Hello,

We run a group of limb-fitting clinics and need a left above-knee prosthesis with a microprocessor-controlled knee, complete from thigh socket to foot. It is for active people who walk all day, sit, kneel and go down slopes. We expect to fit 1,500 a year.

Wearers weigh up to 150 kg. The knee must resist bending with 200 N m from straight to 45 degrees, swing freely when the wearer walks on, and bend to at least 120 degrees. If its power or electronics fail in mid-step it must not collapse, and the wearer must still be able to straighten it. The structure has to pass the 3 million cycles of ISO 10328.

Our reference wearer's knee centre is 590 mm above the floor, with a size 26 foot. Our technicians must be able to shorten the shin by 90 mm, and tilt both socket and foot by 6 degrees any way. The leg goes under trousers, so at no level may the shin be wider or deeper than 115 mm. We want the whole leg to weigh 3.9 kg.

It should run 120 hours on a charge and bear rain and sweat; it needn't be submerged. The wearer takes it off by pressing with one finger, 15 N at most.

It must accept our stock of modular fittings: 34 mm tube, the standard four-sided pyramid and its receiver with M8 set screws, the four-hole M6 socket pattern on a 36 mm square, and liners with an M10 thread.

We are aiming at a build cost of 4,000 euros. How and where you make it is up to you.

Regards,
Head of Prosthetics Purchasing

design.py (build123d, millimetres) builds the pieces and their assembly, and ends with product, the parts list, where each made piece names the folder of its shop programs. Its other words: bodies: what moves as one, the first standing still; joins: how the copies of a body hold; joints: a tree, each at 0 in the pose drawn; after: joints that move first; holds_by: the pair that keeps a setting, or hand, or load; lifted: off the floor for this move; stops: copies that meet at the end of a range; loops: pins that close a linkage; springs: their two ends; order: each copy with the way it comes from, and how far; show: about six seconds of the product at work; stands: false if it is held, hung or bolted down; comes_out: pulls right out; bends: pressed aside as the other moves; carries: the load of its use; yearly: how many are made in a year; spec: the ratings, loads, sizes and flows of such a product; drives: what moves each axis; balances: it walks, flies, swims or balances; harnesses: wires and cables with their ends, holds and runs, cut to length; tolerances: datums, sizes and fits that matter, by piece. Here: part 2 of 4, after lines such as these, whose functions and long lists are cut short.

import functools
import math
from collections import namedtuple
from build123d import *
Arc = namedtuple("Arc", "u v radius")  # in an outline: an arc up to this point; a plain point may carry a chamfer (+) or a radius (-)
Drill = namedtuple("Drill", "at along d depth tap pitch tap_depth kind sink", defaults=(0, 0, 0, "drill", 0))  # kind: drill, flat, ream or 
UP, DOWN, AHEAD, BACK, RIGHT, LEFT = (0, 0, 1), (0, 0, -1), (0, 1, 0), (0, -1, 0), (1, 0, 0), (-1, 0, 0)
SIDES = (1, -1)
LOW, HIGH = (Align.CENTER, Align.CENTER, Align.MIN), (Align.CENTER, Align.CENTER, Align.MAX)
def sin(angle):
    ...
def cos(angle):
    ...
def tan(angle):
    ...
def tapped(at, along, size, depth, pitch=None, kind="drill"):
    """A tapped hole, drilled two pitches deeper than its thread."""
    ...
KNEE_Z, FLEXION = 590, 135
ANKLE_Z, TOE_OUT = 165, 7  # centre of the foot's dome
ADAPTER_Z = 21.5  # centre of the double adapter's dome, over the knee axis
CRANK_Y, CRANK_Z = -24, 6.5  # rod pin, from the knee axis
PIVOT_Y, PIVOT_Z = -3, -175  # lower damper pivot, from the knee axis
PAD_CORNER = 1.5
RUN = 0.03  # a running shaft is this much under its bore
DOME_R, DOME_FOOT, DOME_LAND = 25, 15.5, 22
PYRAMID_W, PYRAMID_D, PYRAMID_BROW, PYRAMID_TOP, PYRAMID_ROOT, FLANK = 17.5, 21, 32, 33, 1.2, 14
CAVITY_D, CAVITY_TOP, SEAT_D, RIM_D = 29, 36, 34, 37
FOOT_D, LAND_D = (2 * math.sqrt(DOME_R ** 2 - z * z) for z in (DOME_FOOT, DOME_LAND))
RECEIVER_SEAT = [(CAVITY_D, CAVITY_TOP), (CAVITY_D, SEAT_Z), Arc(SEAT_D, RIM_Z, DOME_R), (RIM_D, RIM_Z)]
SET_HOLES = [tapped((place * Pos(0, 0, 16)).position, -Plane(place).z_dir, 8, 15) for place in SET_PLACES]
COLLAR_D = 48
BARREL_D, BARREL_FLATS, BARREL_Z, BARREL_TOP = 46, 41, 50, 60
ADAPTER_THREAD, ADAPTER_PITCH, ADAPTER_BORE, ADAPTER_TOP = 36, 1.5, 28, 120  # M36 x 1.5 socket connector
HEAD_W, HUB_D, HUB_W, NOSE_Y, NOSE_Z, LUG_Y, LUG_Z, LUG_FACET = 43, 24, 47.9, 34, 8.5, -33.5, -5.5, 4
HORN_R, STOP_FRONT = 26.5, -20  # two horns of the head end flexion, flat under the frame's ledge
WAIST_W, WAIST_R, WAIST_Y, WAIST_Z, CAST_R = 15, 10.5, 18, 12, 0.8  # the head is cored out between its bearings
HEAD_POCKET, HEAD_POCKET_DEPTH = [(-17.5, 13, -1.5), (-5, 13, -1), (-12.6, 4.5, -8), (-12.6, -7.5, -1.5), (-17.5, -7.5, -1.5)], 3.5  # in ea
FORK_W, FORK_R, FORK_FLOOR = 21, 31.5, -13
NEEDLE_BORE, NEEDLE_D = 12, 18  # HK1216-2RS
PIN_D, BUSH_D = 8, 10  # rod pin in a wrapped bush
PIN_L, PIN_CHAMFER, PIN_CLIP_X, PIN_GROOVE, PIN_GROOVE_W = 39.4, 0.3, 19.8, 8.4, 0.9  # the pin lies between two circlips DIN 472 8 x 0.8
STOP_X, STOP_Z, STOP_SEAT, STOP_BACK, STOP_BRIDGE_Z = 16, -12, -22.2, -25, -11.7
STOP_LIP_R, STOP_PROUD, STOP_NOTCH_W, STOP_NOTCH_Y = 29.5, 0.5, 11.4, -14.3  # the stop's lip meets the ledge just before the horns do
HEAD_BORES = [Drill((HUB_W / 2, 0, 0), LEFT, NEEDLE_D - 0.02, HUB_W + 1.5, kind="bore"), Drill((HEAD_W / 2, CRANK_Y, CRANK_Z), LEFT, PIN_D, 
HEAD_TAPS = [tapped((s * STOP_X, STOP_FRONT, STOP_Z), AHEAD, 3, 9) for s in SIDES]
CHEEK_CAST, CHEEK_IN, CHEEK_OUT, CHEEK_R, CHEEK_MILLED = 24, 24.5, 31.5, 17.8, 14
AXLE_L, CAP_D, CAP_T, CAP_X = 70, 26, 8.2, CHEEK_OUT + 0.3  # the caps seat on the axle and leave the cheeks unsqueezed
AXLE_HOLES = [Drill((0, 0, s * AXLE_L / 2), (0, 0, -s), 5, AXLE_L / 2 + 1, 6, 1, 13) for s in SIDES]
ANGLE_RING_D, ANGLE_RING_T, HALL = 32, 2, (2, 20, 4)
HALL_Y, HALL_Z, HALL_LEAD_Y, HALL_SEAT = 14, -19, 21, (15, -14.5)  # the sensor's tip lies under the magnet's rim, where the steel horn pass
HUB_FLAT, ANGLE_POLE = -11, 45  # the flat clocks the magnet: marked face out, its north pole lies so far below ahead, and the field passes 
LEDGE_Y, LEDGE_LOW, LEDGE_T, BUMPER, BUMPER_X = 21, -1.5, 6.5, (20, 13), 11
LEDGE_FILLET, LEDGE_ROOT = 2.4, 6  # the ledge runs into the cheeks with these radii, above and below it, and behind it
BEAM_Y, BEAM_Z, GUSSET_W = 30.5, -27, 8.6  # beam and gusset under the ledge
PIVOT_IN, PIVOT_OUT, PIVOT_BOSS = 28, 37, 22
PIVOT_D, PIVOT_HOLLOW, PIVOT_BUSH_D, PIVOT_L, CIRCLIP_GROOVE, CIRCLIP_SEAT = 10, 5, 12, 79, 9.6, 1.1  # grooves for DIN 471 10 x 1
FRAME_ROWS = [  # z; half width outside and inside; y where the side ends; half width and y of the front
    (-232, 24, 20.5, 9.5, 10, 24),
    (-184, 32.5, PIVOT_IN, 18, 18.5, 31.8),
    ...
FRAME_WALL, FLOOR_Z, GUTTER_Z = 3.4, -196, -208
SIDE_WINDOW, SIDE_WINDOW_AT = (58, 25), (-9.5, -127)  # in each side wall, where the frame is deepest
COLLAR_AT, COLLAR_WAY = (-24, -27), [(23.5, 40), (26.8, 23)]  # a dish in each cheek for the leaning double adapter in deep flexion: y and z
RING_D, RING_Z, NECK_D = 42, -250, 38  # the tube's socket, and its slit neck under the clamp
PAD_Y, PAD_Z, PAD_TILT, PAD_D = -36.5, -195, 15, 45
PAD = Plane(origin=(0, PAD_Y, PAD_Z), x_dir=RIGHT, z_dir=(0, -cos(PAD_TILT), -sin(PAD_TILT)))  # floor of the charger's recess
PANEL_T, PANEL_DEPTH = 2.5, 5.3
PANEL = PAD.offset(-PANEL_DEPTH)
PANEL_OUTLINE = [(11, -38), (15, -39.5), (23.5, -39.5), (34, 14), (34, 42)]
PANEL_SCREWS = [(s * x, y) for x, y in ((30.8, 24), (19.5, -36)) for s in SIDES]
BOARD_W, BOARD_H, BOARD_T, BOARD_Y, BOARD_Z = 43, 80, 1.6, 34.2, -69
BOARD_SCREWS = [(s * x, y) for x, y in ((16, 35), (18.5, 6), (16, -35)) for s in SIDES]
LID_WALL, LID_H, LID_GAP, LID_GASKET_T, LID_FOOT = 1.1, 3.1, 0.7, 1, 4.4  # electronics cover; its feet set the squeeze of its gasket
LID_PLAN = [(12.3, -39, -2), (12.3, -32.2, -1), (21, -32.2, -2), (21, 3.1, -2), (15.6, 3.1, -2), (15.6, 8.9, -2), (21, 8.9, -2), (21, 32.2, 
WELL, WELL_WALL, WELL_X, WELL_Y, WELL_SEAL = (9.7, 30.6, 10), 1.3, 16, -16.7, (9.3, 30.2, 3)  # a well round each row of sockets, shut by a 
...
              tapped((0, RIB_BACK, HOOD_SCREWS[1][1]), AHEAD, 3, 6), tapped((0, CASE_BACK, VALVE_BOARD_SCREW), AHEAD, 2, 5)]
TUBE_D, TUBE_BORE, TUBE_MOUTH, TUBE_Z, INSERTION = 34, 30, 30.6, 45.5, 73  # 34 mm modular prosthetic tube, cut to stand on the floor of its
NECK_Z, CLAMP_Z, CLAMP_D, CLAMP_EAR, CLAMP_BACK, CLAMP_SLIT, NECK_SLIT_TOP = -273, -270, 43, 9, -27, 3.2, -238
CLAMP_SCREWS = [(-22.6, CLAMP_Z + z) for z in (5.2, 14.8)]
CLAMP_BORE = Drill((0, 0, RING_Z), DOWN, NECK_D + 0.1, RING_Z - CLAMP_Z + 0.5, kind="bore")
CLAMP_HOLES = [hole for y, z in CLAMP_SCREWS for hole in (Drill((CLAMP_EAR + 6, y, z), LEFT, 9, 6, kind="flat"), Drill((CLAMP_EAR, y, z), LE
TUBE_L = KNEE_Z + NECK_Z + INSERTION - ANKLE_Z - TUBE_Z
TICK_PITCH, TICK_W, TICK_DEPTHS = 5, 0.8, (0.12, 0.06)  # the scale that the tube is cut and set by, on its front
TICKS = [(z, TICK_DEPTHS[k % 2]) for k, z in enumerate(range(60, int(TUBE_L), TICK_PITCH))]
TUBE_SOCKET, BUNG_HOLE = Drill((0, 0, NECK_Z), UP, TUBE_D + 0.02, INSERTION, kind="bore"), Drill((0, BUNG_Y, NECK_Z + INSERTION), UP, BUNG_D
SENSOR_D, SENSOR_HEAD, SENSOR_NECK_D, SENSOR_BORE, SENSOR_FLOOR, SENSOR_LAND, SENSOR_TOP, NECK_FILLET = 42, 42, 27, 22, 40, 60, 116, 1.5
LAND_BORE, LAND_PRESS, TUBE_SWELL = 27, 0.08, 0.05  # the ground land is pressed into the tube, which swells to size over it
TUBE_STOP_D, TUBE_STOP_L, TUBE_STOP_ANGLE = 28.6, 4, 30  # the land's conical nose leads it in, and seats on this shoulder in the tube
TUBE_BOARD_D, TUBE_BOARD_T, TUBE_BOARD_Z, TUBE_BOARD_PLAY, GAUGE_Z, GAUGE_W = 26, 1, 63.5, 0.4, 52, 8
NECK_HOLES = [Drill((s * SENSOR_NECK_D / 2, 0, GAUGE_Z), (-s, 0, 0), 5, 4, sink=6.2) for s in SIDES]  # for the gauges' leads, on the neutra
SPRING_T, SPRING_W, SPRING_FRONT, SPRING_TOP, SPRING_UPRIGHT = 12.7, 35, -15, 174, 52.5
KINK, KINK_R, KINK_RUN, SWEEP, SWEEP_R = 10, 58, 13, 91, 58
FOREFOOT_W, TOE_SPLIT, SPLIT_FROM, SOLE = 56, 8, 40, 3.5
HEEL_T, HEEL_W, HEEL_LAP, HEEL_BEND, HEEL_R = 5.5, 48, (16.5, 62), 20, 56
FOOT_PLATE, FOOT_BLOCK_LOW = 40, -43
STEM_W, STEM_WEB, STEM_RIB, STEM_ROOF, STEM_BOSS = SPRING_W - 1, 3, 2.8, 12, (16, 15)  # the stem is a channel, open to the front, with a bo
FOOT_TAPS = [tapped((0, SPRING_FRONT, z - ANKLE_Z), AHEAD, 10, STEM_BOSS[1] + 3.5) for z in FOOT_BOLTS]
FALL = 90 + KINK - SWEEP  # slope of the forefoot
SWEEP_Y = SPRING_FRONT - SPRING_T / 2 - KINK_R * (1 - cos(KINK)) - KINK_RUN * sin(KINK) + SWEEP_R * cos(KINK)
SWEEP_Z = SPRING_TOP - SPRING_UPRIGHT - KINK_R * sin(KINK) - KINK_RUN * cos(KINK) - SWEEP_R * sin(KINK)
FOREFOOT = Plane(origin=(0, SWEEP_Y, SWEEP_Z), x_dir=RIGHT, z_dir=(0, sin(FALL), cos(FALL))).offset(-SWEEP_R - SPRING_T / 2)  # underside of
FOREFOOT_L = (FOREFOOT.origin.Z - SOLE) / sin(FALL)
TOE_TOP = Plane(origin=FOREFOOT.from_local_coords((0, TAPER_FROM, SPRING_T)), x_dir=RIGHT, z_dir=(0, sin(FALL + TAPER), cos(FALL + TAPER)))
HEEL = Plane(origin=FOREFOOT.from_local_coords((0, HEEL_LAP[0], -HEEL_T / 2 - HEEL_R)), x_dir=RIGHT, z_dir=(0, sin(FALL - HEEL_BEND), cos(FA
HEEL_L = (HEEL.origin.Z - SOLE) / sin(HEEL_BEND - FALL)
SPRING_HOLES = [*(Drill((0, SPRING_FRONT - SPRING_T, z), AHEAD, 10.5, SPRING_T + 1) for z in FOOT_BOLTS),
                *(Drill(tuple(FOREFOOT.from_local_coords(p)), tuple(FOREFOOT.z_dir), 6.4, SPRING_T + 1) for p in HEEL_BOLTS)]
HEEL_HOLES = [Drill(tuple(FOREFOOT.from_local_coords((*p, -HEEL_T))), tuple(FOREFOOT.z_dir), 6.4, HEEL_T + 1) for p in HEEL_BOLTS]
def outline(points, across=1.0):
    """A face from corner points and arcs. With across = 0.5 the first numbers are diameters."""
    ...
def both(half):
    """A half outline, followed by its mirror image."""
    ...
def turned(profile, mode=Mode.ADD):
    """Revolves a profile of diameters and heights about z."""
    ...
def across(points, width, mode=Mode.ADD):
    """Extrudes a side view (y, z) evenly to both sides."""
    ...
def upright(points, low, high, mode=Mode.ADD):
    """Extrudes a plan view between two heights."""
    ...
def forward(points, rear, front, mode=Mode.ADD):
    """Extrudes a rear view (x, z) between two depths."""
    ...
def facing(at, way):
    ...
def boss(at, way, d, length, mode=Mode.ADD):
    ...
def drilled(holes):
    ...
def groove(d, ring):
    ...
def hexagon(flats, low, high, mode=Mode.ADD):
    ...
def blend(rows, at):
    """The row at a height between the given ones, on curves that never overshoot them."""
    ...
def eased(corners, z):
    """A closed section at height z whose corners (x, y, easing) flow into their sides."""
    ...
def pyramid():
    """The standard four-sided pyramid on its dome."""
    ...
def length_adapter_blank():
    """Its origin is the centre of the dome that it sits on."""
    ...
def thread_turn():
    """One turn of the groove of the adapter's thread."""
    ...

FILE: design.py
def make_length_adapter():
    turn, count = thread_turn(), round((ADAPTER_TOP - BARREL_TOP) / ADAPTER_PITCH)
    with BuildPart() as adapter:
        add(length_adapter_blank())
        Box(BARREL_FLATS, BARREL_FLATS, 2 * ADAPTER_TOP, rotation=(0, 0, 45), mode=Mode.INTERSECT)
        drilled(SET_HOLES)
        for first in (1, 2):
            add([Pos(0, 0, BARREL_TOP - ADAPTER_Z + k * ADAPTER_PITCH) * turn for k in range(first, count, 2)], mode=Mode.SUBTRACT)
    return adapter.part


def double_adapter_blank():
    brim, land, top = (ADAPTER_Z + z for z in (DOME_FOOT, DOME_LAND, PYRAMID_TOP))
    with BuildPart() as blank:
        turned([(0, CAVITY_TOP), *RECEIVER_SEAT, Arc(COLLAR_D, brim - 3, -26), (COLLAR_D, brim, -2), (FOOT_D, brim), Arc(LAND_D, land, -DOME_R), (PYRAMID_D, land), (PYRAMID_D, top), (0, top)])
    return blank.part


def make_double_adapter():
    with BuildPart() as adapter:
        add(double_adapter_blank())
        split(bisect_by=Plane.XY.offset(ADAPTER_Z + DOME_FOOT), keep=Keep.BOTTOM)
        with Locations((0, 0, ADAPTER_Z)):
            add(pyramid())
        drilled(SET_HOLES)
    return adapter.part


# Knee joint
def at_ledge(y, z=0):
    """The point of the head's side view that lies so far above the ledge's underside when the knee is fully bent."""
    z += LEDGE_LOW
    return y * cos(FLEXION) + z * sin(FLEXION), z * cos(FLEXION) - y * sin(FLEXION)


def head_outside(stock=0):
    """The head below its dome; as cast, its hubs and horns have stock on them."""
    hub = HUB_D / 2
    side = [(-27, DOME_FOOT), (22, DOME_FOOT), (NOSE_Y, 12), (NOSE_Y, NOSE_Z), (hub, NOSE_Z, -4), (hub, 0), (0, 0), at_ledge(hub - 1), at_ledge(HORN_R, stock),
            (STOP_FRONT, -17), (STOP_FRONT, LUG_Z, -1), (-31, LUG_Z), (LUG_Y, -1), (LUG_Y, 9)]
    with BuildPart() as head:
        across(side, HEAD_W)
        upright(both([(HEAD_W / 2, LUG_Y, LUG_FACET), (HEAD_W / 2, NOSE_Y, 2)]), -HORN_R, DOME_FOOT, Mode.INTERSECT)
        boss((-HUB_W / 2 - stock, 0, 0), RIGHT, HUB_D, HUB_W + 2 * stock)
        upright([(-HUB_W, HUB_FLAT), (-HEAD_W / 2, HUB_FLAT), (-HEAD_W / 2, -HUB_D), (-HUB_W, -HUB_D)], -HUB_D, HUB_D, Mode.SUBTRACT)
        for s in SIDES:
            extrude(Plane.YZ.offset(s * HEAD_W / 2) * outline(HEAD_POCKET), HEAD_POCKET_DEPTH, dir=(-s, 0, 0), mode=Mode.SUBTRACT)
            fillet(head.edges(Select.LAST).group_by(Axis((0, 0, 0), (s, 0, 0)))[0], CAST_R)
    return head.part


def head_room(stock=0):
    """The fork for the rod eye, the way for the stop's bridge, and the hollows before and behind the waist."""
    rear, low = FORK_FLOOR - FORK_R, -2 * HORN_R
    with BuildPart() as room:
        across([(rear, low), (WAIST_Y, low), (WAIST_Y, WAIST_Z, -2), (WAIST_R, WAIST_Z, -2), (WAIST_R, 0), Arc(-WAIST_R, 0, WAIST_R), (-WAIST_R, WAIST_Z, -2), (rear, WAIST_Z)], WAIST_W)
        fillet(room.faces().filter_by(Axis.X).edges(), CAST_R)
        across([(rear, low), (FORK_FLOOR, low), (FORK_FLOOR, 0), Arc(rear, FORK_R, -FORK_R)], FORK_W - 2 * stock)
        across([(rear, low), (-WAIST_R, low), (-WAIST_R, -8), (FORK_FLOOR, -4), (rear, -4)], FORK_W)
    return room.part


def make_knee_head():
    with BuildPart() as head:
        add(head_outside())
        add(pyramid())
        add(head_room(), mode=Mode.SUBTRACT)
        drilled(HEAD_BORES + HEAD_TAPS)
        for s in SIDES:
            boss((s * PIN_CLIP_X, CRANK_Y, CRANK_Z), (s, 0, 0), PIN_GROOVE, PIN_GROOVE_W, Mode.SUBTRACT)
    return head.part


def make_knee_axle():
    with BuildPart() as axle:
        Cylinder((NEEDLE_BORE - 0.01) / 2, AXLE_L)
        chamfer(axle.edges().filter_by(GeomType.CIRCLE), 0.8)
        drilled(AXLE_HOLES)
    return axle.part


def make_axle_cap():
    pocket = AXLE_L / 2 - CAP_X
    with BuildPart() as cap:
        turned([(NEEDLE_BORE + 0.1, 0, 0.4), (CAP_D, 0, 0.4), (CAP_D, CAP_T - 0.8, 0.6), (19, CAP_T - 0.8), (17.4, CAP_T), (13.44, CAP_T), (6.6, CAP_T - 3.42), (6.6, pocket), (NEEDLE_BORE + 0.1, pocket)])
    return cap.part


def make_rod_pin():
    with BuildPart() as pin:
        Cylinder((PIN_D - RUN) / 2, PIN_L)
        chamfer(pin.edges().filter_by(GeomType.CIRCLE), PIN_CHAMFER)
    return pin.part


STOP_HOLES = [Drill((s * STOP_X, STOP_BACK, STOP_Z), AHEAD, d, y - STOP_BACK, kind="flat") for s in SIDES for d, y in ((6, STOP_SEAT), (3.2, STOP_FRONT))]


def stop_lip():
    return at_ledge(STOP_LIP_R, STOP_PROUD)


def make_flexion_stop():
    """A U that hides the horns, reaches round the front of the rod, and cushions the last degree of flexion."""
    lip, heel = stop_lip(), (STOP_BACK, -17)
    root, front = at_ledge(LEDGE_Y - 0.5, STOP_PROUD), -WAIST_R - 0.3
    with BuildPart() as stop:
        across([(STOP_FRONT, LUG_Z, -1), (STOP_BACK, LUG_Z), heel, lip, (STOP_FRONT, lip[1] + STOP_FRONT - lip[0])], HEAD_W)
        across([(front, STOP_BRIDGE_Z), (STOP_BACK, STOP_BRIDGE_Z), heel, lip, root, (front, root[1])], FORK_W - 0.4)
        forward(both([(HEAD_W / 2, lip[1] - 0.5, -9), (HEAD_W / 2, LUG_Z, -1.5)]), STOP_BACK, front, Mode.INTERSECT)
        forward(both([(STOP_NOTCH_W / 2, -18), (FORK_W / 2, -14, -3), (FORK_W / 2, 0)]), STOP_BACK, STOP_FRONT + 1, Mode.SUBTRACT)
        upright(both([(STOP_NOTCH_W / 2, STOP_BACK), (STOP_NOTCH_W / 2, STOP_NOTCH_Y)]), -STOP_LIP_R, 0, Mode.SUBTRACT)
        drilled(STOP_HOLES)
    return stop.part


def make_pad(width, length, thickness, radius=PAD_CORNER):
    with BuildPart() as pad:
        with BuildSketch():
            RectangleRounded(width, length, radius)
        extrude(amount=thickness)
    return pad.part


# Shin
def frame_at(z, column):
    """A size of the frame at this height, and its rise for each millimetre."""
    low, high = next((a, b) for a, b in zip(FRAME_ROWS, FRAME_ROWS[1:]) if a[0] <= z < b[0])
    rise = (high[column] - low[column]) / (high[0] - low[0])
    return low[column] + rise * (z - low[0]), rise


def frame_form(inside):
    wires = []
    for z, outer, inner, side, flat, front in FRAME_ROWS:
        x = inner if inside else outer
        wall = FRAME_WALL * inside
        wires.append(Wire.make_polygon([(u, v, z) for u, v in both([(x, -70), (x, side - 0.4 * wall), (flat - 0.4 * wall, front - wall)])]))
    return Solid.make_loft(wires, ruled=True)


def frame_side():
    """The frame seen from the side: cheek, rear edge, the rear panel's seat and the ledge."""
    seat = [(PANEL.origin.Y - (z - PANEL.origin.Z) * tan(PAD_TILT), z) for z in (-148, FRAME_ROWS[0][0])]
    return [(CHEEK_R * cos(64), CHEEK_R * sin(64)), Arc(-CHEEK_R, 0, -CHEEK_R), (-CHEEK_R, CHEEK_LOW), (-12.5, CHEEK_LOW, -4), (-12.5, -46, -30), (-41, -112, -20), *seat,
            (45, FRAME_ROWS[0][0]), (45, LEDGE_T), (30, LEDGE_T, -10)]


def frame_outside(stock=0.0):
    base, width = FRAME_ROWS[0][:2]
    neck = NECK_D + 2 * stock
    with BuildPart() as outside:
        add(frame_form(False))
        across(frame_side(), 100, Mode.INTERSECT)
        with BuildSketch(Plane.YZ):
            with Locations(SIDE_WINDOW_AT):
                SlotOverall(*SIDE_WINDOW, rotation=90)
        extrude(amount=50, both=True, mode=Mode.SUBTRACT)
        boss((-PIVOT_OUT - stock, PIVOT_Y, PIVOT_Z), RIGHT, PIVOT_BOSS, 2 * (PIVOT_OUT + stock))
        turned([(0, NECK_Z), (neck, NECK_Z), (neck, RING_Z), (RING_D, RING_Z), (2 * width - 0.5, base), (0, base)])
        boss((0, 0, GATE_Z), AHEAD, GATE_D, GATE_Y + 60 * bool(stock))
    return outside.part


def frame_ledge():
    """The ledge that both end stops bear on, rounded into the cheeks above, below and behind."""
    rear, low, high = LEDGE_Y - LEDGE_ROOT, LEDGE_LOW - LEDGE_FILLET, LEDGE_T + LEDGE_FILLET
    section = [(CHEEK_CAST, LEDGE_LOW, -LEDGE_FILLET), (CHEEK_CAST, low), (CHEEK_OUT, low), (CHEEK_OUT, high), (CHEEK_CAST, high), (CHEEK_CAST, LEDGE_T, -LEDGE_FILLET)]
    with BuildPart() as ledge:
        forward(both(section), rear, BEAM_Y)
        upright(both([(CHEEK_CAST, 0), (CHEEK_CAST, LEDGE_Y, -LEDGE_ROOT)]), low, high, Mode.SUBTRACT)
    return ledge.part

def frame_room():
    """The frame's inside, less the tube's socket, the beam under the bumpers and the seats of angle sensor and board."""
    gusset, hall_front, hall_top = FRAME_ROWS[-2][0], HALL_Y + HALL[1] / 2, HALL_Z + HALL[2] / 2
    with BuildPart() as room:
        add(frame_form(True))
        split(bisect_by=Plane.XY.offset(GUTTER_Z))
        upright([(RING_D / 2, 40), (RING_D / 2, 0), Arc(-RING_D / 2, 0, RING_D / 2), (-RING_D / 2, 40)], RING_Z, FLOOR_Z, Mode.SUBTRACT)
        fillet(room.edges().filter_by_position(Axis.Z, GUTTER_Z - 0.1, GUTTER_Z + 0.1).filter_by(lambda edge: edge.length > 10), 1.2)
        fillet(room.edges().filter_by_position(Axis.Z, FLOOR_Z - 0.1, FLOOR_Z + 0.1).filter_by(lambda edge: edge.center().Y > RING_D / 2 + 1), 1.2)
        across([(LEDGE_Y, 20), (LEDGE_Y, -5, -5), (BEAM_Y, gusset), (BEAM_Y, BEAM_Z + 4, -3), (37, BEAM_Z), (45, BEAM_Z), (45, 20)], 100, Mode.SUBTRACT)
        forward(both([(CHEEK_CAST, LEDGE_T, -LEDGE_FILLET), (CHEEK_CAST, 20)]), LEDGE_Y, 45)
        for s in SIDES:
            forward([(s * GUSSET_W / 2, gusset), (s * CHEEK_CAST, gusset), (s * CHEEK_CAST, LEDGE_LOW), (s * GUSSET_W / 2, LEDGE_LOW, -1.4)], LEDGE_Y, BEAM_Y)
        add(frame_ledge(), mode=Mode.SUBTRACT)
        for x, z in COVER_BOSSES:
            boss((x, LEDGE_Y, z), AHEAD, 6.5, COVER_SCREW_Y - LEDGE_Y)
        forward(both([(CHEEK_CAST, CHEEK_R - 3), (CHEEK_OUT, CHEEK_R + 0.7)]), -CHEEK_R, CHEEK_R)  # room for the alignment screws
        for s in SIDES:
            for x, d in COLLAR_WAY:
                with BuildSketch(Plane.YZ.offset(s * x)):
                    SlotCenterPoint((COLLAR_AT[0] - COLLAR_D / 2, COLLAR_AT[1]), COLLAR_AT, d)
            loft(ruled=True)
        seat = [HALL_SEAT, (HALL_SEAT[0], hall_top), (hall_front, hall_top), (hall_front, gusset), (BEAM_Y, gusset), (BEAM_Y, HALL_SEAT[1])]
        extrude(Plane.YZ.offset(-CHEEK_CAST) * outline(seat), 1, dir=RIGHT, mode=Mode.SUBTRACT)
        for x, z in BOARD_SCREWS:
            boss((x, BOARD_Y, BOARD_Z + z), AHEAD, 6, 4, Mode.SUBTRACT)
    return room.part


def make_frame():
    with BuildPart() as frame:
        add(frame_outside())
        add(frame_room(), mode=Mode.SUBTRACT)
        upright(both([(CHEEK_IN, -20), (CHEEK_IN, CHEEK_MILLED)]), -25, 20, Mode.SUBTRACT)
        drilled([TUBE_SOCKET, BUNG_HOLE, FRAME_BORE, PIVOT_BORE, *FRAME_HOLES])
        forward([(CLAMP_SLIT / 2, NECK_Z), (CLAMP_SLIT / 2, NECK_SLIT_TOP), Arc(-CLAMP_SLIT / 2, NECK_SLIT_TOP, -CLAMP_SLIT / 2), (-CLAMP_SLIT / 2, NECK_Z)], CLAMP_BACK, 0, Mode.SUBTRACT)
    return frame.part


def skin_section(wall, z, rear, crown, rear_x, wide_x, wide_y, front_x, brow, front):
    """A flat band runs down each rear corner."""
    corner, band = Vector(rear_x, rear + crown), 2.4 + 0.6 * crown - 0.5 * wall
    first, last = (corner + (toward - corner).normalized() * band for toward in (Vector(0, rear), Vector(wide_x, wide_y)))
    half = [(first.X, first.Y, 1), (last.X, last.Y, 1), (wide_x, wide_y, 12), (front_x, front - brow, 10)]
    return eased([(0, rear, 30), *half, (0, front, 30), *((-x, y, ease) for x, y, ease in reversed(half))], z)


@functools.cache
def skin(wall=0.0):
    """The shin's outer form, or the room inside a wall; it closes round the knee axis at the top."""
    low, high, count = SKIN_ROWS[0][0] - bool(wall), SKIN_ROWS[-1][0], 22
    rows = []
    for k in range(count + 1):
        z = low + (high - low) * k / count
        row, above = blend(SKIN_ROWS, z), blend(SKIN_ROWS, z + 0.1)
        inward = (0, 1, -row[2] / 60, -0.9, -1.05, -0.2, -0.7, -0.1, -1)
        rows.append([a + way * wall * math.hypot(1, (b - a) / 0.1) for a, b, way in zip(row, above, inward)])
    _, _, crown, rear_x, wide_x, wide_y, front_x, brow, front = rows[-1]
    top = SKIN_TOP - wall
    for angle in (15, 28, 40, 51, 61, 70, 78):
        z, ahead, edge = high + (top - high) * sin(angle), cos(angle) ** 0.3, 2.5 * sin(angle) ** 12
        rows.append([z, -math.sqrt(top ** 2 - max(z, 0) ** 2), crown, rear_x - edge, wide_x - edge, wide_y * ahead, front_x - edge, brow * ahead, front * ahead])
    return Solid.make_loft([skin_section(wall, *row) for row in rows])


def recess(wall=0.0):
    wires = []
    for height in (-wall, 16):
        out = 0.55 * height + 1.14 * wall
        wires.append(PAD * eased(both([(x + out, y + math.copysign(out, y), ease + out) for x, y, ease in RECESS]), height))
    return Solid.make_loft(wires, ruled=True)


def window():
    """The opening for knee head and damper, with room for the frame's cheeks."""
    with BuildPart() as opening:
        with BuildSketch(Plane.XZ.offset(-WINDOW_FRONT)):
            with BuildLine():
                Spline(*WINDOW, tangents=((0, -1), (-1, 0)))
                Polyline(WINDOW[-1], (0, WINDOW[-1][1]), (0, 30), (WINDOW[0][0], 30), WINDOW[0])
            make_face()
            mirror(about=Plane.YZ)
        extrude(amount=100)
        across([(-30, CHEEK_LOW - SEAM), (13, CHEEK_LOW - SEAM), (13, 30), (-30, 30)], 2 * (CHEEK_OUT + SEAM))
    return opening.part


def seams():
    """The grooves in each side: the long seam, and the ring round the lower pivot."""
    with BuildPart() as grooves:
        across([*SIDE_SEAM, *((y + SEAM_W, z) for y, z in reversed(SIDE_SEAM))], 110)
        add(facing((-55, PIVOT_Y, PIVOT_Z), RIGHT) * make_ring(DIMPLE_RING, DIMPLE_RING + 2 * SEAM_W, 110))
        forward(both([(36, -140), (WINDOW[0][0] - 2, 20)]), -70, 70, Mode.SUBTRACT)
        add(skin(SEAM_DEPTH), mode=Mode.SUBTRACT)
    return grooves.part


def cover_field(gap=0):
    """What lies within the knee cover's seam."""
    with BuildPart() as field:
        extrude(Plane.XZ.offset(-WINDOW_FRONT) * outline(both([(x - gap, z + gap, *more) for x, z, *more in COVER_SEAM])), -20, taper=-0.5)
    return field.part


def protector_outside():
    with BuildPart() as outside:
        add(skin())
        add(recess(), mode=Mode.SUBTRACT)
        fillet(outside.edges(Select.LAST).filter_by(lambda edge: skin().shell().distance_to(edge @ 0.5) < 0.01), RECESS_BLEND)
        add(seams(), mode=Mode.SUBTRACT)
        for point, normal in skin().find_intersection_points(Axis((0, PIVOT_Y, PIVOT_Z), RIGHT)):
            with Locations(point + normal * (DIMPLE_R - DIMPLE_DEPTH)):
                Sphere(DIMPLE_R, rotation=(0, 0, 90), mode=Mode.SUBTRACT)
        for y, z in CLAMP_SCREWS:
            boss((CLAMP_EAR, y, z), RIGHT, KEY_HOLE, 30, Mode.SUBTRACT)
    return outside.part


def protector_room():
    with BuildPart() as room:
        add(skin(SKIN_WALL))
        add(recess(SKIN_WALL), mode=Mode.SUBTRACT)
        add(window())
        across([(-70, SKIN_ROWS[0][0] - 1), (-10, SKIN_ROWS[0][0] - 1), (-10, -100), (-70, -100)], SLIT)
        add(cover_field())
        boss(PAD.offset(-5).origin, PAD.z_dir, PAD_D + SEAM, 5.5)
        boss((-50, 0, 0), RIGHT, CAP_D, 100)
    return room.part


def make_protector():
    with BuildPart() as protector:
        add(protector_outside())
        add(protector_room(), mode=Mode.SUBTRACT)
    return protector.part


def cover_room():
    with BuildPart() as room:
        add(skin(SKIN_WALL))
        with Locations(*(facing((x, FRAME_ROWS[-2][5], z), AHEAD) for x, z in COVER_BOSSES)):
            Cone(2.9, 3.1, 8, align=LOW, mode=Mode.SUBTRACT)
            Cone(1.25, 1.15, 6.4, align=LOW)
    return room.part


def make_knee_cover():
    with BuildPart() as cover:
        add(skin())
        add(cover_field(SEAM), mode=Mode.INTERSECT)
        add(cover_room(), mode=Mode.SUBTRACT)
    return cover.part


def make_rear_panel():
    """Closes the back of the frame and carries the charging receiver; its ring locates the cap."""
    ring = PAD_D - 2 * PAD_WALL - 0.3
    with BuildPart() as panel:
        extrude(outline(both([(x, y, -3) for x, y in PANEL_OUTLINE])), PANEL_T)
        turned([(ring - 2, PANEL_T), (ring, PANEL_T), (ring - 0.1, PANEL_T + 1), (ring - 1.9, PANEL_T + 1)])
        drilled([Drill((x, y, 0), UP, 2.8, PANEL_T, kind="flat") for x, y in PANEL_SCREWS])
        drilled([Drill((0, COIL_LEAD_Y, 0), UP, 2.2, PANEL_T, kind="flat")])
    return panel.part


def make_charging_cap():
    inner, roof = PAD_D - 2 * PAD_WALL, PAD_H - 0.6 - PAD_WALL
    with BuildPart() as cap:
        turned([(inner, 0), (PAD_D, 0), (PAD_D - 0.4, PAD_H, -1.5), (38, PAD_H), (36, PAD_H - 0.6), (0, PAD_H - 0.6), (0, roof), (inner - 0.2, roof, -0.6)])
    return cap.part


def make_ferrite_core():
    with BuildPart() as core:
        Cylinder(COIL_D / 2, CORE_T, align=LOW)
        Cylinder(COIL_BORE / 2 - 0.2, CORE_T + COIL_T + 0.4, align=LOW)
    return core.part


def make_charging_coil():
    with BuildPart() as coil:
        turned([(COIL_BORE, 0), (COIL_D + 2, 0), (COIL_D + 2, COIL_T), (COIL_BORE, COIL_T)])
        boss((0, COIL_LEAD_Y, COIL_T), DOWN, 1.8, COIL_T + CORE_T + PANEL_T + 0.5)  # sleeve over both leads
    return coil.part


def make_tube_clamp(slit=True):
    """Draws the frame's slit neck shut on the tube."""
    with BuildPart() as clamp:
        boss((0, 0, CLAMP_Z), UP, CLAMP_D, RING_Z - CLAMP_Z)
        upright(both([(CLAMP_EAR, CLAMP_BACK, -1.5), (CLAMP_EAR, 0)]), CLAMP_Z, RING_Z)
        fillet(clamp.edges().filter_by(Axis.Z).filter_by(lambda e: abs(abs(e.center().X) - CLAMP_EAR) < 0.01).group_by(Axis.Y)[-1], 5)
        drilled([CLAMP_BORE])
        if slit:
            upright(both([(CLAMP_SLIT / 2, CLAMP_BACK), (CLAMP_SLIT / 2, 0)]), CLAMP_Z, RING_Z, Mode.SUBTRACT)
            drilled(CLAMP_HOLES)
    return clamp.part


def make_pivot_pin(stock=0):
    d, end = PIVOT_D - RUN + stock, PIVOT_L / 2
    seats = [point for z in (-PIVOT_OUT - CIRCLIP_SEAT, PIVOT_OUT) for point in groove(d, Gland(CIRCLIP_GROOVE, 0, CIRCLIP_SEAT, z))]
    with BuildPart() as pin:
        turned([(PIVOT_HOLLOW, -end), (d, -end, 0.4 + stock / 2), *seats, (d, end, 0.4 + stock / 2), (PIVOT_HOLLOW, end)])
    return pin.part


# Damper
def body_blank():
    with BuildPart() as body:
        upright(BODY_PLAN, BODY_Z, BODY_TOP)
        turned([(0, 0), (2 * (BODY_R + BODY_TOP * tan(BODY_CONE)), 0), (2 * BODY_R - 0.2, BODY_TOP), (0, BODY_TOP)], Mode.INTERSECT)
        for low, high in ((0, BLOCK_Z), (BLOCK_TOP, BODY_TOP)):
            forward(both([(BODY_W, low), (BODY_W, high)]), BLOCK_BACK, BODY_BACK, Mode.SUBTRACT)
        for low, high in ((0, LOBE_Z), (LOBE_TOP, BODY_TOP)):
            forward([(-BODY_W, low), (-BODY_W / 2, low), (-BODY_W / 2, high), (-BODY_W, high)], BODY_BACK, BODY_R, Mode.SUBTRACT)
        for half, top in ((CASE_W / 2 + 0.1, CASE_TOP + CASE_LIFT + 0.3), (RESERVE_X + RESERVE[0] / 2 + 3, CASE_SEAT_TOP)):
            forward(both([(half, BLOCK_TOP, -3.3), (half, top, -3.3)]), BODY_BACK, CASE_FRONT, Mode.SUBTRACT)
    return body.part


def make_damper_body():
    """Lower chamber, flexion valve, gallery, check valve, jacket, upper chamber; and back through the extension valve. The gallery leads to the accumulator."""
    with BuildPart() as body:
        add(body_blank())
        turned([(0, CHAMBER_Z), (BORE, CHAMBER_Z, -CHAMBER_CORNER), (BORE, BODY_TOP), (0, BODY_TOP)], Mode.SUBTRACT)
        drilled([*BODY_BORES, *VALVE_BORES, *CHECK_BORES, *OIL_WAYS, *PLUG_SEATS, FILL_HOLE, RELIEF_TAP, *BODY_TAPS])
        with BuildSketch(Plane.YZ.offset(BODY_W / 2)):
            for start, end in FIN_GROOVES:
                SlotCenterPoint((Vector(start) + Vector(end)) / 2, end, FIN_GAP)
        extrude(amount=-FIN_DEPTH, mode=Mode.SUBTRACT)
        for at, along, d in LEAD_INS:
            with Locations(facing(at, along)):
                Cone(d / 2 + LEAD_IN, d / 2 - LEAD_IN, 2 * LEAD_IN / tan(LEAD_ANGLE), align=LOW, mode=Mode.SUBTRACT)
    return body.part


def liner_blank():
    foot, land, waist = LINER_SEAT - 0.05, JACKET - 0.05, BORE + 2.4
    with BuildPart() as liner:
        turned([(BORE, LINER_Z), (foot, LINER_Z, 0.4), *groove(foot, LINER_RING), (foot, JACKET_Z), (waist, JACKET_Z), (waist, LINER_TOP - 1.5), (land, LINER_TOP - 1.5),
                (land, LINER_TOP), (BORE, LINER_TOP, 0.6)])
    return liner.part


def make_cylinder_liner():
    with BuildPart() as liner:
        add(liner_blank())
        drilled(LINER_PORTS)
    return liner.part


def make_seal_retainer():
    return make_ring(ROD_D + 1, JACKET - 0.2, GLAND_Z - LINER_TOP)


def gland_blank():
    """Its flange stays clear of the body, so that its thread clamps retainer and liner."""
    pilot, seal, wiper, flange = JACKET - 0.05, GLAND_Z + SEAL_ROOM, GLAND_TOP - WIPER_H, BODY_TOP + 0.3
    with BuildPart() as gland:
        turned([(SEAL_D, GLAND_Z, 0.5), (pilot, GLAND_Z, 0.5), *groove(pilot, GLAND_RING), (pilot, BODY_TOP - 7), (GLAND_THREAD.tap, BODY_TOP - 7, 0.7), (GLAND_THREAD.tap, BODY_TOP - 1.6),
                (28.5, BODY_TOP - 1.6), (28.5, flange), (2 * BODY_R, flange), (2 * BODY_R, GLAND_TOP, 0.8), (WIPER_D, GLAND_TOP, 0.3), (WIPER_D, wiper), (ROD_BUSH_D, wiper),
                (ROD_BUSH_D, ROD_BUSH_Z), (SEAL_LAND_D, ROD_BUSH_Z), (SEAL_LAND_D, seal), (SEAL_D, seal)])
    return gland.part


def make_gland():
    with BuildPart() as gland:
        add(gland_blank())
        drilled(GLAND_HOLES)  # for a pin spanner
    return gland.part


def make_piston_rod():
    def stud(z, way):
        return [(6.6, z), (6.6, z + 2 * way), (8, z + 2 * way), (8, z + STUD_L * way, 0.7), (0, z + STUD_L * way)]

    with BuildPart() as rod:
        turned([*reversed(stud(0, -1)), (ROD_D - RUN, 0, 0.3), (ROD_D - RUN, ROD_L, 0.3), *stud(ROD_L, 1)])
    return rod.part


PISTON_TAP = tapped((0, 0, PISTON_H), DOWN, 8, PISTON_H + 2, 1)


def make_piston():
    d = BORE - 0.2
    with BuildPart() as piston:
        turned([(0, 0), (d, 0, 0.3), *groove(d, BAND), *groove(d, PISTON_RING), (d, PISTON_H - 2), (BORE - 3, PISTON_H - 2), (BORE - 3, PISTON_H, 0.3), (0, PISTON_H)])
        drilled([PISTON_TAP])
    return piston.part


def accumulator_blank():
    d = BORE - 0.06
    with BuildPart() as piston:
        turned([(0, 0), (d, 0, 0.4), *groove(d, STORE_GROOVE), (d, STORE_H, 0.5), (0, STORE_H)])
        drilled([CHARGE_TAP])
    return piston.part


def make_accumulator_piston():
    """For filling, an M3 screw through the yoke's vent draws it 2 off its stop. That screw comes out once the fill screw is shut, and the spring then loads the oil."""
    with BuildPart() as piston:
        add(accumulator_blank())
        add(make_ring(CHARGE_BOSS, SPRING_POCKET_D, STORE_POCKET), mode=Mode.SUBTRACT)
    return piston.part


def eye_blank():
    with BuildPart() as eye:
        across([(EYE_R, 0), Arc(-EYE_R, 0, -EYE_R), (-7, -EYE_NECK), (7, -EYE_NECK)], EYE_W)
        forward([(EYE_W / 2, EYE_R), (EYE_W / 2, -4), (7.6, -9, -5), (7.6, -11), Arc(5.2, -EYE_NECK, 11.5), (-5.2, -EYE_NECK), Arc(-7.6, -11, 11.5), (-7.6, -9, -5), (-EYE_W / 2, -4), (-EYE_W / 2, EYE_R)],
                -EYE_R - 1, EYE_R + 1, Mode.INTERSECT)
    return eye.part


def make_rod_eye():
    with BuildPart() as eye:
        add(eye_blank())
        drilled(EYE_HOLES)
    return eye.part


def yoke_blank():
    with BuildPart() as yoke:
        across([(EAR_R, BODY_Z), (EAR_R, 0), Arc(-EAR_R, 0, EAR_R), (-EAR_R, BODY_Z)], YOKE_W)
        Box(YOKE_W - 2 * EAR_W, YOKE_D, 2 * BODY_Z, mode=Mode.SUBTRACT)
        upright(both([(YOKE_WAIST, -YOKE_D / 2, -4), (YOKE_W / 2, -EAR_R), (YOKE_W / 2, EAR_R), (YOKE_WAIST, YOKE_D / 2, -4)]), YOKE_Z, BODY_Z)
        boss((0, 0, BODY_Z), UP, BORE - 0.1, 1)
        boss((0, 0, YOKE_POCKET), UP, SPRING_POCKET_D, 5, Mode.SUBTRACT)
    return yoke.part


def make_load_yoke():
    """Closes the accumulator and takes the damper's force to the pivots; the gauge on its shoulder gives the knee moment."""
    with BuildPart() as yoke:
        add(yoke_blank())
        drilled(YOKE_HOLES + YOKE_SINKS)
    return yoke.part


def sleeve_blank(stock=0):
    d, bore, flange, tab = VALVE_D + VALVE_PRESS + stock, SPOOL_D - stock, 2 * TAB_Y + 2, BLOCK_TOP + TAB_T
    with BuildPart() as sleeve:
        turned([(bore, VALVE_Z), (d, VALVE_Z, 0.4 + stock / 2), *groove(d, VALVE_WAIST), *groove(d, VALVE_RING), (d, BLOCK_TOP), (flange, BLOCK_TOP), (flange, tab), (VALVE_COLLAR, tab),
                (VALVE_COLLAR, VALVE_TOP), (bore, VALVE_TOP, 0.3 + stock / 2)])
    return sleeve.part


def make_valve_sleeve():
    """The notch in its collar stops the dog at open and at shut; its tab sets that travel on the steep flank of the Hall sensor's signal."""
    half = VALVE_COLLAR / 2 + 0.1
    with BuildPart() as sleeve:
        add(sleeve_blank())
        upright([(half, TAB_Y, TAB_CORNER), (half, 0), Arc(-half, 0, half), (-half, TAB_Y, TAB_CORNER)], VALVE_Z, VALVE_TOP, Mode.INTERSECT)
        with BuildSketch(Plane.XY.offset(BLOCK_TOP + TAB_T)):
            add(outline([(DOG_X, 0), (VALVE_COLLAR, 0), (VALVE_COLLAR * cos(VALVE_TURN), VALVE_COLLAR * sin(VALVE_TURN)), (DOG_X * cos(VALVE_TURN), DOG_X * sin(VALVE_TURN))]))
            Circle(DOG_X, mode=Mode.SUBTRACT)
            offset(amount=DOG_SLOT / 2)
        extrude(amount=VALVE_TOP - BLOCK_TOP, mode=Mode.SUBTRACT)
        drilled(METER_HOLES)
    return sleeve.part


def spool_blank(stock=0):
    d, stem = SPOOL_D - SPOOL_PLAY + stock, SPOOL_D - RUN
    step = [] if stock else [(d, SPOOL_STEM_Z), (stem, SPOOL_STEM_Z)]
    stem = d if stock else stem
    with BuildPart() as spool:
        turned([(0, SPOOL_Z), (d, SPOOL_Z, 0.4 + stock / 2), *step, *groove(stem, SPOOL_RING), (stem, VALVE_TOP + 0.1), (VALVE_COLLAR, VALVE_TOP + 0.1), (VALVE_COLLAR, SPOOL_TOP), (0, SPOOL_TOP)])
        drilled(SPOOL_HOLES)
    return spool.part


def make_valve_spool():
    """Its ports lie in opposed pairs, so that the oil doesn't press it to one side."""
    with BuildPart() as spool:
        add(spool_blank())
        with BuildSketch(Plane.XY.offset(METER_ROWS[0])):
            with PolarLocations(SPOOL_D - TAIL_DEPTH, 2, TAIL_TURN):
                Rectangle(SPOOL_D, SPOOL_D)
        extrude(amount=TAIL_W / 2, both=True, mode=Mode.SUBTRACT)
        with BuildSketch(Plane.XY.offset(VALVE_TOP)):
            SlotCenterPoint((VALVE_COLLAR, 0), (DOG_X - 0.2, 0), DOG_SLOT)
        extrude(amount=SPOOL_TOP - VALVE_TOP, mode=Mode.SUBTRACT)
        drilled(METER_HOLES)
    return spool.part


def driver_blank():
    bore, spigot, top = MOTOR_SHAFT + 0.02, MAGNET_BORE - 0.05, MAGNET_Z + MAGNET_T
    with BuildPart() as driver:
        turned([(bore, DOG_Z), (VALVE_COLLAR, DOG_Z), (VALVE_COLLAR, MAGNET_Z), (spigot, MAGNET_Z), (spigot, top), (bore, top)])
    return driver.part


def make_valve_driver():
    """Its dog turns the spool and leaves it free to find its own centre; its flat clocks the magnet."""
    with BuildPart() as driver:
        add(driver_blank())
        split(bisect_by=Plane.XY.offset(DRIVER_Z))
        boss((DOG_X, 0, DOG_Z), UP, DOG_D, DRIVER_Z - DOG_Z)
        extrude(Pos(0, 0, MAGNET_Z) * Rot(0, 0, MAGNET_TURN) * outline(both([(MAGNET_BORE, MAGNET_FLAT - 0.03), (MAGNET_BORE, MAGNET_BORE)])), MAGNET_T, mode=Mode.SUBTRACT)
        drilled([DRIVER_TAP])
    return driver.part


def check_seat_blank():
    d, length = CHECK_THREAD - 1.05, CHECK_SEAT - BLOCK_BACK - CHECK_PLUG_L
    with BuildPart() as seat:
        turned([(CHECK_BORE, 0), (d, 0), *groove(d, SEAT_WAIST), (d, length), (CHECK_BORE, length)])
    return seat.part

def make_check_seat():
    """The plug clamps it on its shoulder."""
    with BuildPart() as seat:
        add(check_seat_blank())
        drilled(SEAT_PORTS)
    return seat.part


def poppet_blank():
    d, cone = CHECK_ROOM - 0.1, POPPET_L - (POPPET_NECK - CHECK_BORE) / 2
    with BuildPart() as poppet:
        turned([(0, 0), (d, 0), (d, POPPET_SKIRT), (POPPET_NECK, POPPET_SKIRT), (POPPET_NECK, cone), (POPPET_NECK - 3, cone + 1.5), (0, cone + 1.5)])
        drilled(POPPET_HOLES)
    return poppet.part


def make_check_poppet():
    """Its skirt lands on the floor before the spring closes up, and the oil passes through its inside."""
    with BuildPart() as poppet:
        add(poppet_blank())
        drilled(POPPET_PORTS)
    return poppet.part


def make_check_plug():
    with BuildPart() as plug:
        turned([(0, 0), (CHECK_THREAD, 0, 0.6), (CHECK_THREAD, CHECK_PLUG_L), (0, CHECK_PLUG_L)])
        drilled([PLUG_SOCKET])
        hexagon(PLUG_SOCKET.d, CHECK_PLUG_L / 2, CHECK_PLUG_L, Mode.SUBTRACT)
    return plug.part


def case_blank():
    rib, under, low = RIB_W / 2, MOTOR_Z - SHELF_T, BLOCK_TOP + TAB_T + 0.2
    with BuildPart() as case:
        across([(CASE_BASE, low), (CASE_BACK, low), (CASE_BACK, RIB_STEP), (RIB_BACK, RIB_STEP), (RIB_BACK, CASE_TOP - 1), (CASE_BASE, CASE_TOP - 1)], RIB_W)
        forward(both([(SHELF_W / 2, under), (SHELF_W / 2, MOTOR_Z)]), CASE_BACK, CASE_BASE)
        for x, z in ((s * rib, z) for s in SIDES for z in (under - RELIEF_D / 2, MOTOR_Z + RELIEF_D / 2)):
            boss((x, CASE_BACK, z), AHEAD, RELIEF_D, CASE_BASE - CASE_BACK, Mode.SUBTRACT)
        forward(both([(CASE_W / 2, low, -3.3), (CASE_W / 2, CASE_TOP, -3.3)]), CASE_BASE, CASE_FRONT)
    return case.part


def make_servo_case():
    with BuildPart() as case:
        add(case_blank())
        drilled(CASE_HOLES + SHELF_HOLES)
    return case.part


def hood_grooves():
    """Across, start and end of each groove on the sloping face; the middle ones stop at the screw."""
    return [(x, 17 if abs(x) < 4 else 12, 34) for x in ((k - (GROOVES - 1) / 2) * GROOVE_PITCH for k in range(GROOVES))]


def hood_outline(low):
    return both([(BODY_W / 2, low), (BODY_W / 2, HOOD_SHOULDER, -4), (HOOD_FLAT - 1, HOOD_TOP, -4)])


def grommet_outline(side, width, top):
    return [(side * VALVE_SOCKET_X + x, z) for x, z in both([(width / 2, SILL_Z), (width / 2, top)])]


def hood_block():
    """The cover with its stepped inside and its skirt, before its outer facets are cut."""
    skirt = BLOCK_BACK - GASKET_GAP
    with BuildPart() as hood:
        forward(hood_outline(HOOD_LOW), HOOD_BACK, HOOD_FRONT)
        for left, right, top, floor in HOOD_POCKETS:
            forward([(left, HOOD_LOW), (right, HOOD_LOW), (right, top, -2.5), (left, top, -2.5)], max(floor, skirt), HOOD_FRONT, Mode.SUBTRACT)
            if floor < skirt:
                forward([(x, z, -2.5) for x, z in ((left, HOOD_LOW), (right, HOOD_LOW), (right, top), (left, top))], floor, skirt, Mode.SUBTRACT)
        forward(both([(BODY_W / 2, SILL_Z), (BODY_W / 2, HOOD_LOW)]), HOOD_BACK, skirt)
        for s in SIDES:
            forward(grommet_outline(s, GROMMET_W, HOOD_LOW), HOOD_FLOOR, HOOD_FRONT, Mode.SUBTRACT)
        boss((0, *HOOD_SCREWS[0]), AHEAD, 6, CASE_BACK - VALVE_BOARD[2] - HOOD_BACK)
    return hood.part


def make_cover_gasket():
    """One closed loop: up the body's back and over the top, along the valve block, and across behind it. It is drawn unsqueezed."""
    side, shoulder, top = CASE_W / 2 + 0.2, HOOD_POCKETS[0][1], BLOCK_TOP + GASKET_T
    with BuildPart() as gasket:
        forward(hood_outline(BLOCK_TOP), BODY_BACK - GASKET_T, BODY_BACK)
        forward(both([(BODY_W / 2, BLOCK_TOP), (BODY_W / 2, top)]), BLOCK_BACK, BODY_BACK)
        forward(both([(BODY_W / 2, SILL_Z), (BODY_W / 2, top)]), BLOCK_BACK - GASKET_T, BLOCK_BACK)
        upright(both(HOOD_PLAN), 0, HOOD_TOP, Mode.INTERSECT)
        forward(both([(side, BLOCK_TOP), (side, HOOD_SHOULDER - 0.5, -3.3), (shoulder, HOOD_SHOULDER - 0.5, -1), (shoulder, HOOD_POCKETS[0][2], -2.5)]), BODY_BACK - GASKET_T, BODY_BACK, Mode.SUBTRACT)
        upright(both([(HOOD_FLAT, BLOCK_BACK + 1.5), (side - 2, HOOD_FLANK + 1.5), (side, HOOD_FLANK + 3), (side, BODY_BACK)]), BLOCK_TOP, top, Mode.SUBTRACT)
        for s in SIDES:
            forward(grommet_outline(s, GROMMET_W + 0.4, top), HOOD_FLOOR - 0.4, BLOCK_BACK)
            boss((s * VALVE_SOCKET_X, GROMMET_Y, SILL_Z), UP, GROMMET_BORE, top - SILL_Z, Mode.SUBTRACT)
    return gasket.part


def make_finned_cover():
    with BuildPart() as hood:
        add(hood_block())
        upright(both(HOOD_PLAN), 0, HOOD_TOP, Mode.INTERSECT)
        split(bisect_by=HOOD_FACE, keep=Keep.BOTTOM)
        with BuildSketch(HOOD_FACE):
            for x, start, end in hood_grooves():
                with Locations((x, (start + end) / 2)):
                    SlotCenterToCenter(end - start, GROOVE_W, rotation=90)
        extrude(amount=-GROOVE_DEPTH, mode=Mode.SUBTRACT)
        boss((0, *HOOD_SCREWS[1]), BACK, HOOD_SPOT, 8, Mode.SUBTRACT)
        drilled(HOOD_HOLES)
    return hood.part


def make_spring(coil):
    return make_ring(coil.outer - 2 * coil.wire, coil.outer, coil.fitted)


# Boards
BOARD_HOLE, SMALL_HOLE, SOCKET_X, MOTOR_PAD_Z, GAUGE_PAD_Y, TUBE_LEAD_X = 2.7, 2.2, 16.2, 81.3, 8.5, -8
SOCKET_ROW, LEAD_X, LEAD_HOLES = (-26, -15, -5.5), 15, (1.6, 1.5, 1.5)
SOCKETS = {  # on the main board: reference, place, nets, JST series and ways; no plug fits another's socket
    "battery": ("BT1", SOCKET_X, SOCKET_ROW[0], ["PACK", "GND", "NTC"], "GH", 3),
    "coil": ("J2", SOCKET_X, SOCKET_ROW[1], ["COIL_A", "COIL_B"], "GH", 2),
    "valves": ("J3", -SOCKET_X, SOCKET_ROW[1], ["VBAT", "GND", "ORDERS", "REPLIES"], "GH", 5),
    "tube": ("J4", -SOCKET_X, SOCKET_ROW[0], ["+3V3", "GND", "SDA", "SCL"], "GH", 4),
    "vibrator": ("J5", SOCKET_X, SOCKET_ROW[2], ["VBAT", "VIBRATOR"], "SH", 2),
    "angle": ("J6", -SOCKET_X, SOCKET_ROW[2], ["PULSED", "ANGLE", "GND"], "SH", 3),
}
MOTOR_LEADS = [("J3", "FLEX_A", VALVE_X - MOTOR_TAGS), ("J4", "FLEX_B", VALVE_X + MOTOR_TAGS), ("J5", "EXTEND_A", -VALVE_X - MOTOR_TAGS), ("J6", "EXTEND_B", MOTOR_TAGS - VALVE_X)]
TUBE_GAUGES = [("J2", "TOE", 1), ("J3", "HEEL", -1)]


def make_main_board():
    with BuildPart() as board:
        with BuildSketch():
            Rectangle(BOARD_W, BOARD_H)
            with Locations(*BOARD_SCREWS):
                Circle(BOARD_HOLE / 2, mode=Mode.SUBTRACT)
        extrude(amount=BOARD_T)
    return board.part


def beeper_box(wall=0):
    with BuildPart() as box:
        with BuildSketch():
            with Locations(BEEPER):
                RectangleRounded(BEEPER_BOX - 2 * wall, BEEPER_BOX - 2 * wall, 2 - wall)
        extrude(amount=BEEPER_H - wall, taper=2)
    return box.part


def lid_outline(out=0):
    with BuildSketch() as plan:
        add(outline(both(LID_PLAN)))
        if out:
            offset(amount=out)
    return plan.sketch.face()


def socket_wells(wall=0):
    with BuildPart() as wells:
        with BuildSketch():
            with Locations(*((s * WELL_X, WELL_Y) for s in SIDES)):
                RectangleRounded(WELL[0] - 2 * wall, WELL[1] - 2 * wall, 2 - wall)
        extrude(amount=WELL[2], taper=0.6)
    return wells.part


def electronics_room():
    with BuildPart() as room:
        extrude(lid_outline(-LID_WALL), LID_H - LID_WALL, taper=1)
        add(beeper_box(LID_WALL))
        add(socket_wells(WELL_WALL))
    return room.part


def make_electronics_cover():
    """Shuts the main board's parts in; the plugs go in through its two wells."""
    with BuildPart() as cover:
        add(make_pad(BOARD_W + 1, BOARD_H, LID_WALL))
        extrude(lid_outline(), LID_H, taper=1)
        add(beeper_box())
        add(socket_wells())
        add(electronics_room(), mode=Mode.SUBTRACT)
        boss((*BEEPER, 0), UP, SOUND_HOLE, BEEPER_H, Mode.SUBTRACT)
        with Locations(*BOARD_SCREWS):
            Cylinder(LID_FOOT / 2, LID_GAP, align=HIGH)
        drilled([Drill((x, y, -LID_GAP), UP, BOARD_HOLE, LID_GAP + LID_WALL, kind="flat") for x, y in BOARD_SCREWS])
    return cover.part


def make_board_gasket():
    """Closed-cell foam, drawn unsqueezed."""
    with BuildPart() as gasket:
        extrude(lid_outline(0.5), LID_GASKET_T)
        extrude(lid_outline(-1.5), LID_GASKET_T, mode=Mode.SUBTRACT)
    return gasket.part


def make_well_seal():
    """Drawn unsqueezed; the well takes a quarter off its width, and so closes it round the leads."""
    with BuildPart() as seal:
        add(make_pad(*WELL_SEAL))
        drilled([Drill((LEAD_X - WELL_X, y - WELL_Y, 0), UP, d, WELL_SEAL[2], kind="flat") for y, d in zip(SOCKET_ROW, LEAD_HOLES)])
    return seal.part


VALVE_BOARD_HOLES = [(0, HOOD_SCREWS[0][1] - VALVE_BOARD_Z, 3.2), (0, VALVE_BOARD_SCREW - VALVE_BOARD_Z, SMALL_HOLE)]


def make_valve_board():
    with BuildPart() as board:
        Box(*VALVE_BOARD, align=LOW)
        drilled([Drill((x, y, 0), UP, d, VALVE_BOARD[2]) for x, y, d in VALVE_BOARD_HOLES])
    return board.part


def make_tube_board():
    with BuildPart() as board:
        Cylinder(TUBE_BOARD_D / 2, TUBE_BOARD_T, align=LOW)
    return board.part


# Sensor tube and foot
def cone_length(wide, narrow, angle=LEAD_ANGLE):
    return (wide - narrow) / 2 / tan(angle)


def make_shin_tube():
    """Its mouth clears the gauges and guides the receiver's land into the seat, which ends at a shoulder."""
    d, seat, stop, lead_in = TUBE_D - RUN, SENSOR_LAND - TUBE_Z, SENSOR_TOP - TUBE_Z, cone_length(TUBE_MOUTH, TUBE_BORE)
    crest = stop + TUBE_STOP_L
    with BuildPart() as tube:
        turned([(TUBE_MOUTH, 0, 0.3), (d - TUBE_SWELL, 0), (d - TUBE_SWELL, stop), (d, crest), (d, TUBE_L, 0.6), (TUBE_BORE, TUBE_L),
                (TUBE_BORE, crest + cone_length(TUBE_BORE, TUBE_STOP_D)), (TUBE_STOP_D, crest), (TUBE_STOP_D, stop),
                (TUBE_BORE, stop - cone_length(TUBE_BORE, TUBE_STOP_D, TUBE_STOP_ANGLE)), (TUBE_BORE, seat + lead_in / 2), (TUBE_MOUTH, seat - lead_in / 2)])
        with Locations(*((0, d / 2 - depth, z) for z, depth in TICKS)):
            Box(TUBE_D, 1, TICK_W, align=(Align.CENTER, Align.MIN, Align.CENTER), mode=Mode.SUBTRACT)
    return tube.part


def receiver_blank(stock=0):
    land, ledge = TUBE_BORE + LAND_PRESS + stock, TUBE_BOARD_D + TUBE_BOARD_PLAY
    with BuildPart() as blank:
        turned([(0, CAVITY_TOP), *RECEIVER_SEAT, (SENSOR_D, 32), (SENSOR_D, 35), Arc(TUBE_D - 1, SENSOR_HEAD - 2, -6), (TUBE_D - 1, SENSOR_HEAD),
                (SENSOR_NECK_D, SENSOR_HEAD, -NECK_FILLET), (SENSOR_NECK_D, SENSOR_LAND, -NECK_FILLET), (land, SENSOR_LAND),
                (land, SENSOR_TOP - cone_length(land, TUBE_STOP_D, TUBE_STOP_ANGLE)), (TUBE_STOP_D, SENSOR_TOP), (LAND_BORE, SENSOR_TOP, 0.3),
                (LAND_BORE, TUBE_BOARD_Z + cone_length(LAND_BORE, ledge)), (ledge, TUBE_BOARD_Z), (SENSOR_BORE, TUBE_BOARD_Z, 1), (SENSOR_BORE, SENSOR_FLOOR), (0, SENSOR_FLOOR)])
    return blank.part


def make_sensor_receiver():
    """The thin neck between its head and the pressed land carries the gauges; their leads pass through its sides to the board, which lies on a ledge in the land."""
    with BuildPart() as receiver:
        add(receiver_blank())
        drilled(SET_HOLES + NECK_HOLES)
    return receiver.part


def make_tube_gauge():
    with BuildPart() as gauge:
        add(Pos(0, 0, -5) * make_ring(SENSOR_NECK_D + 0.04, SENSOR_NECK_D + 2, 10))
        upright(both([(GAUGE_W / 2, 0), (GAUGE_W / 2, SENSOR_NECK_D)]), -5, 5, Mode.INTERSECT)
    return gauge.part


def stem_outside():
    """The foot adapter below its dome."""
    under = SPRING_TOP - ANKLE_Z
    with BuildPart() as adapter:
        across([(SPRING_FRONT, under + 1), (SPRING_FRONT, FOOT_BLOCK_LOW), (8, FOOT_BLOCK_LOW, -4), (8, FOOT_BLOCK_LOW + 9, -4), (2.5, FOOT_BLOCK_LOW + 14, -6.5), (4, -2, -10), (12.5, under, -6.5), (15.6, under), (15.6, under + 1)], STEM_W)
        upright(both([(FOOT_PLATE / 2, -FOOT_PLATE / 2, -6), (FOOT_PLATE / 2, FOOT_PLATE / 2, -12)]), under, DOME_FOOT)
    return adapter.part


def stem_room():
    side, floor = STEM_W / 2 - STEM_RIB, SPRING_FRONT + STEM_WEB
    with BuildPart() as room:
        forward(both([(side, FOOT_BLOCK_LOW - 3), (side, STEM_ROOF, -4)]), floor, FOOT_PLATE)
        for hole in FOOT_TAPS:
            boss(hole.at, AHEAD, *STEM_BOSS, Mode.SUBTRACT)
        fillet(room.faces().sort_by(Axis.Y)[0].edges(), 1.5)
    return room.part


def make_foot_adapter():
    with BuildPart() as adapter:
        add(stem_outside())
        add(stem_room(), mode=Mode.SUBTRACT)
        add(pyramid())
        drilled(FOOT_TAPS)
    return adapter.part


def forefoot_outline():
    """The split forefoot, from the end of the sweep to the toes."""
    slot = TOE_SPLIT / 2
    half = [(SPRING_W / 2, 0), (SPRING_W / 2, 8, -20), (FOREFOOT_W / 2, 60, -20), (FOREFOOT_W / 2, FOREFOOT_L, -18), (slot, FOREFOOT_L, -2)]
    return [*half, (slot, SPLIT_FROM), Arc(-slot, SPLIT_FROM, slot), *both(half)[len(half):]]


def heel_outline():
    return [(HEEL_W / 2, 0), (HEEL_W / 2, -HEEL_L, -18), (-HEEL_W / 2, -HEEL_L, -18), (-HEEL_W / 2, 0)]


def make_main_spring():
    middle, kink = SPRING_FRONT - SPRING_T / 2, SPRING_TOP - SPRING_UPRIGHT

    def face(side):
        small, large = KINK_R + side * SPRING_T / 2, SWEEP_R - side * SPRING_T / 2
        return small, large, [(middle + side * SPRING_T / 2, SPRING_TOP), (middle + side * SPRING_T / 2, kink), (middle - KINK_R + small * cos(KINK), kink - small * sin(KINK)),
                              (SWEEP_Y - large * cos(KINK), SWEEP_Z + large * sin(KINK)), (SWEEP_Y - large * sin(FALL), SWEEP_Z - large * cos(FALL))]

    (r1, r2, front), (r3, r4, rear) = face(1), face(-1)
    with BuildPart() as spring:
        across([front[0], front[1], Arc(*front[2], r1), front[3], Arc(*front[4], -r2), rear[4], Arc(*rear[3], r4), rear[2], Arc(*rear[1], -r3), rear[0]], SPRING_W)
        fillet(spring.edges().filter_by(Axis.Y).group_by(Axis.Z)[-1], 4)
        extrude(FOREFOOT * outline(forefoot_outline()), SPRING_T)
        extrude(TOE_TOP * outline(both([(FOREFOOT_W, -1), (FOREFOOT_W, FOREFOOT_L)])), SPRING_T, mode=Mode.SUBTRACT)
        drilled(SPRING_HOLES)
    return spring.part


def make_heel_spring():
    start, end = HEEL_LAP
    with BuildPart() as spring:
        extrude(FOREFOOT * outline(both([(HEEL_W / 2, start), (HEEL_W / 2, end, -6)])), -HEEL_T)
        revolve(spring.faces().sort_by(Axis.Y)[0], Axis(FOREFOOT.from_local_coords((0, start, -HEEL_T / 2 - HEEL_R)), RIGHT), HEEL_BEND)
        extrude(HEEL * outline(heel_outline()), HEEL_T)
        drilled(HEEL_HOLES)
    return spring.part
